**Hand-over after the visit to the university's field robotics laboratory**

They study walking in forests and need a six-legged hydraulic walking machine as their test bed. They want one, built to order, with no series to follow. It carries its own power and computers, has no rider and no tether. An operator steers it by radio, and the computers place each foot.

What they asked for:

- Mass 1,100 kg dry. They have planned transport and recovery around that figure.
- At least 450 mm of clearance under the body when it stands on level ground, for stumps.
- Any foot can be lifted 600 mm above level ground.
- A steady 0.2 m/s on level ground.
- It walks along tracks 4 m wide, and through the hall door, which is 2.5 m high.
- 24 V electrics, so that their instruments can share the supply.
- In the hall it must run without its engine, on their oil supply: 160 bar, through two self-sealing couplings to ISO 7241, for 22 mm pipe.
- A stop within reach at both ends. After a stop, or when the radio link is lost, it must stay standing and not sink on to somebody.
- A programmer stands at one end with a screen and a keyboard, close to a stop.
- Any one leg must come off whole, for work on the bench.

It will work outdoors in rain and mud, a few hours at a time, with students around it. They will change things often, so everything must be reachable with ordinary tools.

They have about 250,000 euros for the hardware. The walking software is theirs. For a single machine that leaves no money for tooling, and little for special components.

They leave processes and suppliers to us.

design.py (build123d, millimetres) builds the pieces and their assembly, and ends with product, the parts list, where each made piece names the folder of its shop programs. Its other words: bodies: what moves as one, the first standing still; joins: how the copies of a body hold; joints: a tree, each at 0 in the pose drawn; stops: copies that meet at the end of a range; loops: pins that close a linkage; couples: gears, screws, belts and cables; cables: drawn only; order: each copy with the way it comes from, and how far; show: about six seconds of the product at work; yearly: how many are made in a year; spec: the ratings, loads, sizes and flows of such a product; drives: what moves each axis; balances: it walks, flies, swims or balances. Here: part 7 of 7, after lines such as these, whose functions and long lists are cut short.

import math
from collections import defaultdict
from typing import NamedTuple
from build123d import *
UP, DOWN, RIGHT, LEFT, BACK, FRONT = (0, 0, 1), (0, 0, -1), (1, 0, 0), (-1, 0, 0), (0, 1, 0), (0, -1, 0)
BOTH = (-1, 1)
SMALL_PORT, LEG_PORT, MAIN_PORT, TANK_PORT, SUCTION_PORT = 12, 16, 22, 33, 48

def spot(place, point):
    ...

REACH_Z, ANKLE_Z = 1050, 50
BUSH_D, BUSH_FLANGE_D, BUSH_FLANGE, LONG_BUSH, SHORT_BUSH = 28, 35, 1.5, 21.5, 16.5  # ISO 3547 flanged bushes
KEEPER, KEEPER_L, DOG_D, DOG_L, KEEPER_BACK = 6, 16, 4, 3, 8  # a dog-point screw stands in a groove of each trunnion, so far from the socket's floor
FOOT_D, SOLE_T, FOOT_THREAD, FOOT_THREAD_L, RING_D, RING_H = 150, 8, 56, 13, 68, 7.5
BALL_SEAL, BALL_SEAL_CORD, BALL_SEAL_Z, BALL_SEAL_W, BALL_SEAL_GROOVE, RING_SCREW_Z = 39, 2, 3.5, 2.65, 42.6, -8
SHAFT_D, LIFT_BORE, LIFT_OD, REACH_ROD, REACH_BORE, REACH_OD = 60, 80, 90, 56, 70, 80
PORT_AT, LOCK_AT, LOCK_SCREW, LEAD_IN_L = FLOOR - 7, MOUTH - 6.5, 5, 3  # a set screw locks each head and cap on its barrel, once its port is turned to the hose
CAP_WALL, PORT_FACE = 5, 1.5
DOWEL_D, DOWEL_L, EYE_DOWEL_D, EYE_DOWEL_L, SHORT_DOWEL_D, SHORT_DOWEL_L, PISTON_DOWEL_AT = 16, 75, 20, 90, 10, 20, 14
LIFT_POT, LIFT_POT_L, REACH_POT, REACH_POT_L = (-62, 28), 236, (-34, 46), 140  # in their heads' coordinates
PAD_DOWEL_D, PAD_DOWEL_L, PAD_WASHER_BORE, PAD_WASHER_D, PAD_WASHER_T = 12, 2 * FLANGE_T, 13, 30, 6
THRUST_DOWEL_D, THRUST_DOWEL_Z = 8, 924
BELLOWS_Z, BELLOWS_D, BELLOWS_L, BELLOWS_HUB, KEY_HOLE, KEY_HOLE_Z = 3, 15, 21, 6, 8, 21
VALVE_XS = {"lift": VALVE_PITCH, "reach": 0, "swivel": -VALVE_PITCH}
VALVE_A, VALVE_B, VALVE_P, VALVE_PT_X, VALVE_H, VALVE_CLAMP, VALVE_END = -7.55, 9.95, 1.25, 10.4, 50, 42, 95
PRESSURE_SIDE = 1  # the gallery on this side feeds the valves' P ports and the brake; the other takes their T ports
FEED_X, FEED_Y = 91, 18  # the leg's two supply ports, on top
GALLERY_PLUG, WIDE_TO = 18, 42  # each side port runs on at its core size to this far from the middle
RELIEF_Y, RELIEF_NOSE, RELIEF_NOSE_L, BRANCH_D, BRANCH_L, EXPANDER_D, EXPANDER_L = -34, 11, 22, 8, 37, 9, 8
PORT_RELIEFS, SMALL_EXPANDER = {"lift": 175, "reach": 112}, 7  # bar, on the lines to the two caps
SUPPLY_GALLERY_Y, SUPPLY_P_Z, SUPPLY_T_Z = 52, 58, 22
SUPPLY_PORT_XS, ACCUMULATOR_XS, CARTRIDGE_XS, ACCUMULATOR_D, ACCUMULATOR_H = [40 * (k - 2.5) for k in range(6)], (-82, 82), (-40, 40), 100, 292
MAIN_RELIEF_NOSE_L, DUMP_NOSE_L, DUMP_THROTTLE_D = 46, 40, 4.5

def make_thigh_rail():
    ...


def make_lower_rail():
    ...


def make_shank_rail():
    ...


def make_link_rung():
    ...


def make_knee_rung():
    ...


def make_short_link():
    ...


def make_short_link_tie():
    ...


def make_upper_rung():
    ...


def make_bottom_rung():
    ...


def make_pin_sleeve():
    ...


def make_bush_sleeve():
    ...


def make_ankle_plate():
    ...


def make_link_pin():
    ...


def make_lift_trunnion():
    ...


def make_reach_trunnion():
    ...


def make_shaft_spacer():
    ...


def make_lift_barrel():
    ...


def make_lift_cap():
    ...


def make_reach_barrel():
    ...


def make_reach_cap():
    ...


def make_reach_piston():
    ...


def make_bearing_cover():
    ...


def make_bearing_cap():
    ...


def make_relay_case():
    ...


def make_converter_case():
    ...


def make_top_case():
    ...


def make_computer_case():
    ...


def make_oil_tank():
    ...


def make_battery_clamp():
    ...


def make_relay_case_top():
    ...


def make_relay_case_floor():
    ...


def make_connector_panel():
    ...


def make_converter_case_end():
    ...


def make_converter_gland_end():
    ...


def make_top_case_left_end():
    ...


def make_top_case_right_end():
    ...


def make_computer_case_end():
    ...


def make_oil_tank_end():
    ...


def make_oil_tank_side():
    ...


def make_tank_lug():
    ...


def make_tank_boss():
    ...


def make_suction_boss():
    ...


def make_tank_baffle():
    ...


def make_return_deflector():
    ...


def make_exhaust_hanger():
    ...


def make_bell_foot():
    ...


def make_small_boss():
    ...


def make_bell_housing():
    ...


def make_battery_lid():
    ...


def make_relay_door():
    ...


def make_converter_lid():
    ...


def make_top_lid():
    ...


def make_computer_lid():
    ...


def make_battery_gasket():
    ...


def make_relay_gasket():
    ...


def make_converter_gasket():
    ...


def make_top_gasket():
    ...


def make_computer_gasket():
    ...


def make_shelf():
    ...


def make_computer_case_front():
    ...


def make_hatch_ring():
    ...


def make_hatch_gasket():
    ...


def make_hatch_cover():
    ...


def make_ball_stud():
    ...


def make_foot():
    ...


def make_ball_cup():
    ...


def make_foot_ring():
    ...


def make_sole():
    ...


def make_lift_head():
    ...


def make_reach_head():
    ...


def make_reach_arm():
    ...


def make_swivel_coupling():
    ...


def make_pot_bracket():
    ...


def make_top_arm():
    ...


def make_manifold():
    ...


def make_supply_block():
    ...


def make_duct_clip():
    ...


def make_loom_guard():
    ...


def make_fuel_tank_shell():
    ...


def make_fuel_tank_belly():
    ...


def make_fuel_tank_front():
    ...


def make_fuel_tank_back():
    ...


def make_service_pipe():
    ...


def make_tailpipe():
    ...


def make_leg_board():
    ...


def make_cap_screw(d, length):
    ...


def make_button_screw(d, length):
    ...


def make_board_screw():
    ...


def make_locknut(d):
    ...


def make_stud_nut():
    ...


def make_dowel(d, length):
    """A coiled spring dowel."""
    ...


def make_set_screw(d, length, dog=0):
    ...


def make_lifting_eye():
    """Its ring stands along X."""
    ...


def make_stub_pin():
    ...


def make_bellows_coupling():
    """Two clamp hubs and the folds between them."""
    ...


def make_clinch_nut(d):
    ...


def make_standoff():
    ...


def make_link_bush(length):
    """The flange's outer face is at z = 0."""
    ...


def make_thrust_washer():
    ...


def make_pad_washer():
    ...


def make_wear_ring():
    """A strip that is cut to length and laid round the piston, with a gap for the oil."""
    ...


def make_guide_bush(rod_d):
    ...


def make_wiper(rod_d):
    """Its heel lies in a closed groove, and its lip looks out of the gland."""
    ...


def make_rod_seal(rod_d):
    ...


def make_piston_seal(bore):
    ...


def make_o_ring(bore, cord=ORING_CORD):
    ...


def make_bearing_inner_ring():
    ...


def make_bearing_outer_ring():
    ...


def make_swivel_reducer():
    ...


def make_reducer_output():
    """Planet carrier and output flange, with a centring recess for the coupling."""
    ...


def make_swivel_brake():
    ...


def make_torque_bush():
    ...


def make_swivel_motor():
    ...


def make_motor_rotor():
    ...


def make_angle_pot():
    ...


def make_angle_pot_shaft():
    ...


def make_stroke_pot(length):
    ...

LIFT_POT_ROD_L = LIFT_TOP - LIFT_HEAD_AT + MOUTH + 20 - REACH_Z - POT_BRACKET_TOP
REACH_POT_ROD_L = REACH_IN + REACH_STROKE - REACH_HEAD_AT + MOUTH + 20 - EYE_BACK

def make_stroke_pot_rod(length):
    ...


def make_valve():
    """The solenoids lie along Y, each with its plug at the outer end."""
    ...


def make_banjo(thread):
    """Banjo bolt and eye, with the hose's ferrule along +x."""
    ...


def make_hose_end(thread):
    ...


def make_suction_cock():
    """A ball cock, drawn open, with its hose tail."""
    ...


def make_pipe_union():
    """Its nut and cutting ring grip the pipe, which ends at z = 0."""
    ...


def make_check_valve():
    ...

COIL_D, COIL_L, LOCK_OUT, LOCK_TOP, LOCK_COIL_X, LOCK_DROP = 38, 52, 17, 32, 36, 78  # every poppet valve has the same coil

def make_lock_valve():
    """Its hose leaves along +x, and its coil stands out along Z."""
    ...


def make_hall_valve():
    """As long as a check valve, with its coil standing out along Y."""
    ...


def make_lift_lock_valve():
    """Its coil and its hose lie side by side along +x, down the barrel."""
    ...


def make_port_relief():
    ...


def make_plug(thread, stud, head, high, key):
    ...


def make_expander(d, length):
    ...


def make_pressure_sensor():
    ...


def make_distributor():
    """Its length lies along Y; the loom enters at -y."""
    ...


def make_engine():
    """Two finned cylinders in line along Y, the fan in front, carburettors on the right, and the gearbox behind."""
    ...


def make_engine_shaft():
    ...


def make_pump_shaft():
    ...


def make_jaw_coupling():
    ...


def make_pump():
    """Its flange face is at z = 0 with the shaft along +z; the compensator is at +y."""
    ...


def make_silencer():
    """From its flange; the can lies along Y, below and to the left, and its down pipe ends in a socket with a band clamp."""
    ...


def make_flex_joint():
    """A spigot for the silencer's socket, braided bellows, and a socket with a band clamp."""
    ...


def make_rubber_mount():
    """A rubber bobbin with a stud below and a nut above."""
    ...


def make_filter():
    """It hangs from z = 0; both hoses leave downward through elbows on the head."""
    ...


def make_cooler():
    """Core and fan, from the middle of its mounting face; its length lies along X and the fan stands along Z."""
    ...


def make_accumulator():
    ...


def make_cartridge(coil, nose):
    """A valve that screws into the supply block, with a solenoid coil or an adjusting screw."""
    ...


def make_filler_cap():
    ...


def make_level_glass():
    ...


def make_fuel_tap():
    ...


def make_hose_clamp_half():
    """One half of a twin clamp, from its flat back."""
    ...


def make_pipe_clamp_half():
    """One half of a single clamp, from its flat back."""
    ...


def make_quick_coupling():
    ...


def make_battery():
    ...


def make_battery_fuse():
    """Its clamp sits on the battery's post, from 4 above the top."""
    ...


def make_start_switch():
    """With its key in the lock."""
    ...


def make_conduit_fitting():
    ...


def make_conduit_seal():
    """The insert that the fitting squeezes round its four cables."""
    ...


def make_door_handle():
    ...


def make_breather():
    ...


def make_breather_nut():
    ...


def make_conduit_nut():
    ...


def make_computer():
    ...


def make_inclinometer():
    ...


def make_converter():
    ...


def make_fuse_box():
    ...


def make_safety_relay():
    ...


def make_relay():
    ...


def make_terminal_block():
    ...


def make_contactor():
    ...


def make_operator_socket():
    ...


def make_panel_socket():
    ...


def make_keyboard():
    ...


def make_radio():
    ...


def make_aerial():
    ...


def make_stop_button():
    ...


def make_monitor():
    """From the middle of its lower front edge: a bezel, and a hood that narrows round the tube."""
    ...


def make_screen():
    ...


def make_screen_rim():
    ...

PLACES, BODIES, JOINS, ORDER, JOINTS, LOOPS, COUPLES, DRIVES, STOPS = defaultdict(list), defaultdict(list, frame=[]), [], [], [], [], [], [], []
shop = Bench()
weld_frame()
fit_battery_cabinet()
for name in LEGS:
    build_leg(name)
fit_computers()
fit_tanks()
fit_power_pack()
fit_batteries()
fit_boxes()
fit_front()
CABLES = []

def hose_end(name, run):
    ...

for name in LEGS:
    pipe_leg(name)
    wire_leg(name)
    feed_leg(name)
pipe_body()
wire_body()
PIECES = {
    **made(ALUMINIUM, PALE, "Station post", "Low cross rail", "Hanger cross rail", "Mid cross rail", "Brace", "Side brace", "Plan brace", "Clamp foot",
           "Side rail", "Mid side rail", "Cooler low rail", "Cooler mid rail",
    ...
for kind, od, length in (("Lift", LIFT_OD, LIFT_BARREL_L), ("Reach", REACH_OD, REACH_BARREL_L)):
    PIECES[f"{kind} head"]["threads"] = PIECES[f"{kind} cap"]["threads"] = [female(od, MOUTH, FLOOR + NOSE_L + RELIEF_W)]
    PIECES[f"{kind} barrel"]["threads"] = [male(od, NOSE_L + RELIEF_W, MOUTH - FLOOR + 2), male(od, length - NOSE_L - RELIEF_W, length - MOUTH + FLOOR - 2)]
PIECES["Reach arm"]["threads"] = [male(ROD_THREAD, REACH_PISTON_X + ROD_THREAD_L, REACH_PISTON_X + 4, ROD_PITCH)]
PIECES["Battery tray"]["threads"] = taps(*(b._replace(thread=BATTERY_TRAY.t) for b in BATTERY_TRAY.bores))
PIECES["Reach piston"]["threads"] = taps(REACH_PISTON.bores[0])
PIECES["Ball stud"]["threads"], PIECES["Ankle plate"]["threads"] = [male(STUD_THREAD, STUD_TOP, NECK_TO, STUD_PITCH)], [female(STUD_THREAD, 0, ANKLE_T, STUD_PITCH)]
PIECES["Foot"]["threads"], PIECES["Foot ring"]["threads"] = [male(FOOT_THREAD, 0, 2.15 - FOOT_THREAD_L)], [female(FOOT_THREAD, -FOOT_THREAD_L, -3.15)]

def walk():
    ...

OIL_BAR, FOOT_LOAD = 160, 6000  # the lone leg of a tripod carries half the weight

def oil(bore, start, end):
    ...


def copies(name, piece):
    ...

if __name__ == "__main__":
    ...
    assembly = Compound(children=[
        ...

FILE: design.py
        *copies("O-ring 60", make_o_ring(60)),  # O-ring 60
        *copies("Lift piston seal", make_piston_seal(LIFT_BORE)),  # Lift piston seal
        *copies("Dowel", make_dowel(DOWEL_D, DOWEL_L)),  # Dowel
        *copies("Wear ring", make_wear_ring()),  # Wear ring
        *copies("Lift head", make_lift_head()),  # Lift head
        *copies("Lift rod seal", make_rod_seal(SHAFT_D)),  # Lift rod seal
        *copies("Lift guide bush", make_guide_bush(SHAFT_D)),  # Lift guide bush
        *copies("Lift wiper", make_wiper(SHAFT_D)),  # Lift wiper
        *copies("O-ring 86", make_o_ring(86)),  # O-ring 86
        *copies("Small banjo", make_banjo(SMALL_PORT)),  # Small banjo
        *copies("Lift barrel", make_lift_barrel()),  # Lift barrel
        *copies("Lift cap", make_lift_cap()),  # Lift cap
        *copies("Lift lock valve", make_lift_lock_valve()),  # Lift lock valve
        *copies("Set screw", make_set_screw(LOCK_SCREW, CAP_WALL)),  # Set screw
        *copies("Reach arm", make_reach_arm()),  # Reach arm
        *copies("Reach head", make_reach_head()),  # Reach head
        *copies("Reach rod seal", make_rod_seal(REACH_ROD)),  # Reach rod seal
        *copies("Reach guide bush", make_guide_bush(REACH_ROD)),  # Reach guide bush
        *copies("Reach wiper", make_wiper(REACH_ROD)),  # Reach wiper
        *copies("O-ring 76", make_o_ring(76)),  # O-ring 76
        *copies("Reach piston", make_reach_piston()),  # Reach piston
        *copies("Reach piston seal", make_piston_seal(REACH_BORE)),  # Reach piston seal
        *copies("Reach barrel", make_reach_barrel()),  # Reach barrel
        *copies("Reach cap", make_reach_cap()),  # Reach cap
        *copies("Bleed plug", make_plug(SMALL_PORT, 10, 17, 5, 6)),  # Bleed plug
        *copies("Eye dowel", make_dowel(EYE_DOWEL_D, EYE_DOWEL_L)),  # Eye dowel
        *copies("Pot bracket", make_pot_bracket()),  # Pot bracket
        *copies("Screw M5x10", make_cap_screw(5, 10)),  # Screw M5x10
        *copies("Lift pot", make_stroke_pot(LIFT_POT_L)),  # Lift pot
        *copies("Lift pot rod", make_stroke_pot_rod(LIFT_POT_ROD_L)),  # Lift pot rod
        *copies("Nut M5", make_locknut(5)),  # Nut M5
        *copies("Reach pot", make_stroke_pot(REACH_POT_L)),  # Reach pot
        *copies("Reach pot rod", make_stroke_pot_rod(REACH_POT_ROD_L)),  # Reach pot rod
        *copies("Shaft spacer", make_shaft_spacer()),  # Shaft spacer
        *copies("Bearing cap", make_bearing_cap()),  # Bearing cap
        *copies("Bearing outer ring", make_bearing_outer_ring()),  # Bearing outer ring
        *copies("Bearing inner ring", make_bearing_inner_ring()),  # Bearing inner ring
        *copies("Swivel coupling", make_swivel_coupling()),  # Swivel coupling
        *copies("Thrust dowel", make_dowel(THRUST_DOWEL_D, DOWEL_L)),  # Thrust dowel
        *copies("Swivel reducer", make_swivel_reducer()),  # Swivel reducer
        *copies("Reducer output", make_reducer_output()),  # Reducer output
        *copies("Swivel brake", make_swivel_brake()),  # Swivel brake
        *copies("Torque bush", make_torque_bush()),  # Torque bush
        *copies("Swivel motor", make_swivel_motor()),  # Swivel motor
        *copies("Motor rotor", make_motor_rotor()),  # Motor rotor
        *copies("Screw M8x160", make_cap_screw(8, 160)),  # Screw M8x160
        *copies("Short dowel", make_dowel(SHORT_DOWEL_D, SHORT_DOWEL_L)),  # Short dowel
        *copies("Screw M10x45", make_cap_screw(10, 45)),  # Screw M10x45
        *copies("Screw M10x25", make_cap_screw(10, 25)),  # Screw M10x25
        *copies("Screw M20x90", make_cap_screw(20, 90)),  # Screw M20x90
        *copies("Top arm", make_top_arm()),  # Top arm
        *copies("Screw M10x50", make_cap_screw(10, 50)),  # Screw M10x50
        *copies("Bearing cover", make_bearing_cover()),  # Bearing cover
        *copies("Lifting eye", make_lifting_eye()),  # Lifting eye
        *copies("Stub pin", make_stub_pin()),  # Stub pin
        *copies("Bellows coupling", make_bellows_coupling()),  # Bellows coupling
        *copies("Key plug", make_set_screw(KEY_HOLE, KEY_HOLE)),  # Key plug
        *copies("Screw M5x20", make_cap_screw(5, 20)),  # Screw M5x20
        *copies("Angle pot", make_angle_pot()),  # Angle pot
        *copies("Angle pot shaft", make_angle_pot_shaft()),  # Angle pot shaft
        *copies("Manifold", make_manifold()),  # Manifold
        *copies("Gallery plug", make_plug(GALLERY_PLUG, 12, 24, 5, 8)),  # Gallery plug
        *copies("Expander", make_expander(EXPANDER_D, EXPANDER_L)),  # Expander
        *copies("Small expander", make_expander(SMALL_EXPANDER, SMALL_EXPANDER)),  # Small expander
        *copies("Lift relief", make_port_relief()),  # Lift relief
        *copies("Reach relief", make_port_relief()),  # Reach relief
        *copies("Leg banjo", make_banjo(LEG_PORT)),  # Leg banjo
        *copies("Lock valve", make_lock_valve()),  # Lock valve
        *copies("Pressure sensor", make_pressure_sensor()),  # Pressure sensor
        *copies("Screw M8x70", make_cap_screw(8, 70)),  # Screw M8x70
        *copies("Valve", make_valve()),  # Valve
        *copies("Screw M5x50", make_cap_screw(5, 50)),  # Screw M5x50
        *copies("Distributor", make_distributor()),  # Distributor
        *copies("Screw M4x10", make_cap_screw(4, 10)),  # Screw M4x10
        *copies("Short link", make_short_link()),  # Short link
        *copies("Short link tie", make_short_link_tie()),  # Short link tie
        *copies("Short bush", make_link_bush(SHORT_BUSH)),  # Short bush
        *copies("Lower rail", make_lower_rail()),  # Lower rail
        *copies("Link rung", make_link_rung()),  # Link rung
        *copies("Knee rung", make_knee_rung()),  # Knee rung
        *copies("Bush sleeve", make_bush_sleeve()),  # Bush sleeve
        *copies("Pin sleeve", make_pin_sleeve()),  # Pin sleeve
        *copies("Long bush", make_link_bush(LONG_BUSH)),  # Long bush
        *copies("Thrust washer", make_thrust_washer()),  # Thrust washer
        *copies("Reach trunnion", make_reach_trunnion()),  # Reach trunnion
        *copies("Keeper screw", make_set_screw(KEEPER, KEEPER_L, DOG_L)),  # Keeper screw
        *copies("Thigh rail", make_thigh_rail()),  # Thigh rail
        *copies("Lift trunnion", make_lift_trunnion()),  # Lift trunnion
        *copies("Shank rail", make_shank_rail()),  # Shank rail
        *copies("Upper rung", make_upper_rung()),  # Upper rung
        *copies("Bottom rung", make_bottom_rung()),  # Bottom rung
        *copies("Ankle plate", make_ankle_plate()),  # Ankle plate
        *copies("Ball stud", make_ball_stud()),  # Ball stud
        *copies("Foot ring", make_foot_ring()),  # Foot ring
        *copies("O-ring 39", make_o_ring(BALL_SEAL, BALL_SEAL_CORD)),  # O-ring 39
        *copies("Ball cup", make_ball_cup()),  # Ball cup
        *copies("Foot", make_foot()),  # Foot
        *copies("Sole", make_sole()),  # Sole
        *copies("Stud nut", make_stud_nut()),  # Stud nut
        *copies("Link pin", make_link_pin()),  # Link pin
        *copies("Nut M20", make_locknut(20)),  # Nut M20
        *copies("Pad dowel", make_dowel(PAD_DOWEL_D, PAD_DOWEL_L)),  # Pad dowel
        *copies("Pad washer", make_pad_washer()),  # Pad washer
        *copies("Computer case", make_computer_case()),  # Computer case
        *copies("Computer case end", make_computer_case_end()),  # Computer case end
        *copies("Computer case front", make_computer_case_front()),  # Computer case front
        *copies("Clinch nut M4", make_clinch_nut(4)),  # Clinch nut M4
        *copies("Standoff", make_standoff()),  # Standoff
        *copies("Leg board", make_leg_board()),  # Leg board
        *copies("Board screw", make_board_screw()),  # Board screw
        *copies("Computer", make_computer()),  # Computer
        *copies("Screw M4x8", make_cap_screw(4, 8)),  # Screw M4x8
        *copies("Fuse box", make_fuse_box()),  # Fuse box
        *copies("Screw M8x16", make_cap_screw(8, 16)),  # Screw M8x16
        *copies("Computer lid", make_computer_lid()),  # Computer lid
        *copies("Computer gasket", make_computer_gasket()),  # Computer gasket
        *copies("Button screw M5x8", make_button_screw(5, 8)),  # Button screw M5x8
        *copies("Cooler", make_cooler()),  # Cooler
        *copies("Screw M6x16", make_cap_screw(6, 16)),  # Screw M6x16
        *copies("Oil tank", make_oil_tank()),  # Oil tank
        *copies("Oil tank end", make_oil_tank_end()),  # Oil tank end
        *copies("Oil tank side", make_oil_tank_side()),  # Oil tank side
        *copies("Tank baffle", make_tank_baffle()),  # Tank baffle
        *copies("Return deflector", make_return_deflector()),  # Return deflector
        *copies("Hatch ring", make_hatch_ring()),  # Hatch ring
        *copies("Hatch gasket", make_hatch_gasket()),  # Hatch gasket
        *copies("Hatch cover", make_hatch_cover()),  # Hatch cover
        *copies("Suction boss", make_suction_boss()),  # Suction boss
        *copies("Tank lug", make_tank_lug()),  # Tank lug
        *copies("Tank boss", make_tank_boss()),  # Tank boss
        *copies("Small boss", make_small_boss()),  # Small boss
        *copies("Filler cap", make_filler_cap()),  # Filler cap
        *copies("Tank hose end", make_hose_end(TANK_PORT)),  # Tank hose end
        *copies("Sump plug", make_plug(TANK_PORT, 16, 40, 7, 17)),  # Sump plug
        *copies("Level glass", make_level_glass()),  # Level glass
        *copies("Suction cock", make_suction_cock()),  # Suction cock
        *copies("Suction hose end", make_hose_end(SUCTION_PORT)),  # Suction hose end
        *copies("Fuel tank shell", make_fuel_tank_shell()),  # Fuel tank shell
        *copies("Fuel tank belly", make_fuel_tank_belly()),  # Fuel tank belly
        *copies("Fuel tank back", make_fuel_tank_back()),  # Fuel tank back
        *copies("Fuel tank front", make_fuel_tank_front()),  # Fuel tank front
        *copies("Fuel tap", make_fuel_tap()),  # Fuel tap
        *copies("Screw M8x65", make_cap_screw(8, 65)),  # Screw M8x65
        *copies("Screw M8x60", make_cap_screw(8, 60)),  # Screw M8x60
        *copies("Nut M8", make_locknut(8)),  # Nut M8
        *copies("Engine", make_engine()),  # Engine
        *copies("Engine shaft", make_engine_shaft()),  # Engine shaft
        *copies("Jaw coupling", make_jaw_coupling()),  # Jaw coupling
        *copies("Bell housing", make_bell_housing()),  # Bell housing
        *copies("Screw M8x25", make_cap_screw(8, 25)),  # Screw M8x25
        *copies("Bell foot", make_bell_foot()),  # Bell foot
        *copies("Screw M8x30", make_cap_screw(8, 30)),  # Screw M8x30
        *copies("Pump", make_pump()),  # Pump
        *copies("Pump shaft", make_pump_shaft()),  # Pump shaft
        *copies("Screw M12x35", make_cap_screw(12, 35)),  # Screw M12x35
        *copies("Check valve", make_check_valve()),  # Check valve
        *copies("Rubber mount", make_rubber_mount()),  # Rubber mount
        *copies("Screw M8x20", make_cap_screw(8, 20)),  # Screw M8x20
        *copies("Silencer", make_silencer()),  # Silencer
        *copies("Flex joint", make_flex_joint()),  # Flex joint
        *copies("Tailpipe", make_tailpipe()),  # Tailpipe
        *copies("Exhaust hanger", make_exhaust_hanger()),  # Exhaust hanger
        *copies("Filter", make_filter()),  # Filter
        *copies("Button screw M8x20", make_button_screw(8, 20)),  # Button screw M8x20
        *copies("Supply block", make_supply_block()),  # Supply block
        *copies("Leg hose end", make_hose_end(LEG_PORT)),  # Leg hose end
        *copies("Main hose end", make_hose_end(MAIN_PORT)),  # Main hose end
        *copies("Return check valve", make_check_valve()),  # Return check valve
        *copies("Hall valve", make_hall_valve()),  # Hall valve
        *copies("Relief valve", make_cartridge(20, MAIN_RELIEF_NOSE_L)),  # Relief valve
        *copies("Dump valve", make_cartridge(COIL_D, DUMP_NOSE_L)),  # Dump valve
        *copies("Accumulator", make_accumulator()),  # Accumulator
        *copies("Hose clamp half", make_hose_clamp_half()),  # Hose clamp half
        *copies("Screw M8x40", make_cap_screw(8, 40)),  # Screw M8x40
        *copies("Battery", make_battery()),  # Battery
        *copies("Battery clamp", make_battery_clamp()),  # Battery clamp
        *copies("Battery fuse", make_battery_fuse()),  # Battery fuse
        *copies("Battery lid", make_battery_lid()),  # Battery lid
        *copies("Battery gasket", make_battery_gasket()),  # Battery gasket
        *copies("Screw M6x10", make_cap_screw(6, 10)),  # Screw M6x10
        *copies("Relay case", make_relay_case()),  # Relay case
        *copies("Relay case floor", make_relay_case_floor()),  # Relay case floor
        *copies("Relay case top", make_relay_case_top()),  # Relay case top
        *copies("Safety relay", make_safety_relay()),  # Safety relay
        *copies("Contactor", make_contactor()),  # Contactor
        *copies("Start relay", make_relay()),  # Start relay
        *copies("Pressure relay", make_relay()),  # Pressure relay
        *copies("Start switch", make_start_switch()),  # Start switch
        *copies("Connector panel", make_connector_panel()),  # Connector panel
        *copies("Relay door", make_relay_door()),  # Relay door
        *copies("Relay gasket", make_relay_gasket()),  # Relay gasket
        *copies("Door handle", make_door_handle()),  # Door handle
        *copies("Breather", make_breather()),  # Breather
        *copies("Breather nut", make_breather_nut()),  # Breather nut
        *copies("Converter case", make_converter_case()),  # Converter case
        *copies("Converter gland end", make_converter_gland_end()),  # Converter gland end
        *copies("Converter case end", make_converter_case_end()),  # Converter case end
        *copies("Converter", make_converter()),  # Converter
        *copies("Terminal block", make_terminal_block()),  # Terminal block
        *copies("Screw M6x20", make_cap_screw(6, 20)),  # Screw M6x20
        *copies("Converter lid", make_converter_lid()),  # Converter lid
        *copies("Converter gasket", make_converter_gasket()),  # Converter gasket
        *copies("Conduit fitting", make_conduit_fitting()),  # Conduit fitting
        *copies("Conduit nut", make_conduit_nut()),  # Conduit nut
        *copies("Conduit seal", make_conduit_seal()),  # Conduit seal
        *copies("Top case", make_top_case()),  # Top case
        *copies("Top case left end", make_top_case_left_end()),  # Top case left end
        *copies("Top case right end", make_top_case_right_end()),  # Top case right end
        *copies("Inclinometer", make_inclinometer()),  # Inclinometer
        *copies("Operator socket", make_operator_socket()),  # Operator socket
        *copies("Charger socket", make_panel_socket()),  # Charger socket
        *copies("Instrument socket", make_panel_socket()),  # Instrument socket
        *copies("Keyboard", make_keyboard()),  # Keyboard
        *copies("Screw M8x12", make_cap_screw(8, 12)),  # Screw M8x12
        *copies("Top lid", make_top_lid()),  # Top lid
        *copies("Top gasket", make_top_gasket()),  # Top gasket
        *copies("Monitor", make_monitor()),  # Monitor
        *copies("Screen rim", make_screen_rim()),  # Screen rim
        *copies("Screen", make_screen()),  # Screen
        *copies("Shelf", make_shelf()),  # Shelf
        *copies("Button screw M5x12", make_button_screw(5, 12)),  # Button screw M5x12
        *copies("Radio", make_radio()),  # Radio
        *copies("Screw M5x12", make_cap_screw(5, 12)),  # Screw M5x12
        *copies("Aerial", make_aerial()),  # Aerial
        *copies("Stop button", make_stop_button()),  # Stop button
        *copies("Loom guard", make_loom_guard()),  # Loom guard
        *copies("Duct clip", make_duct_clip()),  # Duct clip
        *copies("Pipe clamp half", make_pipe_clamp_half()),  # Pipe clamp half
        *copies("Service pipe", make_service_pipe()),  # Service pipe
        *copies("Quick coupling", make_quick_coupling()),  # Quick coupling
        *copies("Pipe union", make_pipe_union()),  # Pipe union
        *copies("Screw M6x40", make_cap_screw(6, 40)),  # Screw M6x40
    ])

product = {
    "name": "Six-legged hydraulic walking research machine",
    "yearly": 1,
    "pieces": PIECES,
    "bodies": dict(BODIES),
    "joins": JOINS,
    "joints": JOINTS,
    "loops": LOOPS,
    "couples": COUPLES,
    "stops": STOPS,
    "drives": DRIVES,
    "balances": True,
    # Supply rails, with minus on the frame
    #   Main rail 24 V 100 A: two 12 V 60 Ah batteries in series and the 55 A alternator, through the 125 A fuse on the plus post,
    #     the master switch and the battery cable to the fuse box in the relay box. Straps of 16 mm2 join batteries, engine and fuse box to the frame.
    #     On it, unswitched: the alternator and the open contact of the starter's solenoid (engine cable), cooler fan 8.3 A (fan cable),
    # monitor 1.3 A (green lead, the safety relay, and the two converters (black riser).
    #     With the engine or the charger running the rail stands at 28 V.
    #     The charger socket lies on the batteries' side of the master switch, and the fused 10 A socket for instruments behind it.
    #   Valve rail 24 V 33 A: fuse box, 60 A contactor, blue riser, terminal block, bundle over the top rail, fuse box in the computer cabinet,
    #     plug J1 of each leg board (5.3 A). Each board's Q1 to Q6 pulse the two 0.8 A coils of the swivel, reach and lift valve,
    #     and Q7 holds the three 0.7 A lock valves open, through loom, distributor and leads.
    #   Engine controls, behind the same contactor: the key switch feeds the ignition, 3 A, by the ignition lead in run and start. In start it also pulls in the
    #     start relay, which feeds the starter's solenoid, 15 A, from the fuse box by the start cable. That cable's second core brings back the alternator's D+,
    #     and 5 s after the engine has caught the pressure relay shuts the dump valve and opens the hall valve, 0.8 A each, by its own riser, the terminal block and the bundle's fourth cable:
    #     the engine cranks against an open valve. In shop the key works the pressure relay alone, for oil from the service pipes. Off stops the engine.
    #   Logic rail 24 V 12 A, live whenever the master switch is on: two isolated converters, bundle, cabinet fuse box, J1 and J3 of each board to its
    #     leg computer (RS-232), the socket cable to the body computer, and from there the radio's cable, 0.13 A, which also carries its data.
    #   Sensor rail 5 V 0.05 A a leg: U1 of each board feeds three potentiometers and four pressure sensors, which U2 reads through loom and leads.
    #     The body computer feeds the inclinometers.
    #   Stop chain: four stop buttons, the radio's signal-loss relay and the body computer's watchdog lie in series on the safety relay, by its two loop cables.
    #     When it opens, the contactor drops: the valves centre, the lock valves shut, the dump valve opens, the hall valve shuts, the swivel brakes lose their pressure and close,
    #     and the ignition is cut. Computers and radio run on.
    # Oil, 160 bar, 85 L/min: tank, cock, suction hose (1.25 m/s), pump, check valve, pressure filter, supply block with relief valve and accumulators,
    #   a hose to each manifold, valves, cylinders and motor, and back by check valve, cooler, return filter and check valve. The pump's case drains to the tank by a hose of its own.
    #   The dump valve empties the accumulators into the return through its throttle. In the tank the oil passes under the deflector and over the baffle.
    "cables": CABLES,
    "order": ORDER,
    "show": list(walk()),
    "spec": {"grams": 1100000, "volts": 24,
             "loads": [*({"in": f"{piece}-1", "bar": OIL_BAR} for piece in ("Lift barrel", "Reach barrel", "Manifold", "Supply block")),
                       {"on": "Foot-1", "newtons": FOOT_LOAD, "way": UP, "at": spot(PLACES["Foot"][0], (0, 0, SOLE_T - ANKLE_Z))}],
             "flows": [oil(8, hose_end((-1, SUPPLY_P_Z), -5)[1][1], hose_end((SUPPLY_PORT_XS[0], SUPPLY_P_Z), -5)[1][1]),
                       *(oil(4, spot(PLACES["Manifold"][0], (FEED_X, s * FEED_Y, -15)),
                             spot(PLACES["Manifold"][0], (VALVE_XS["swivel"] + s * PRESSURE_SIDE * VALVE_PT_X, VALVE_P, -1))) for s in BOTH)]},
}
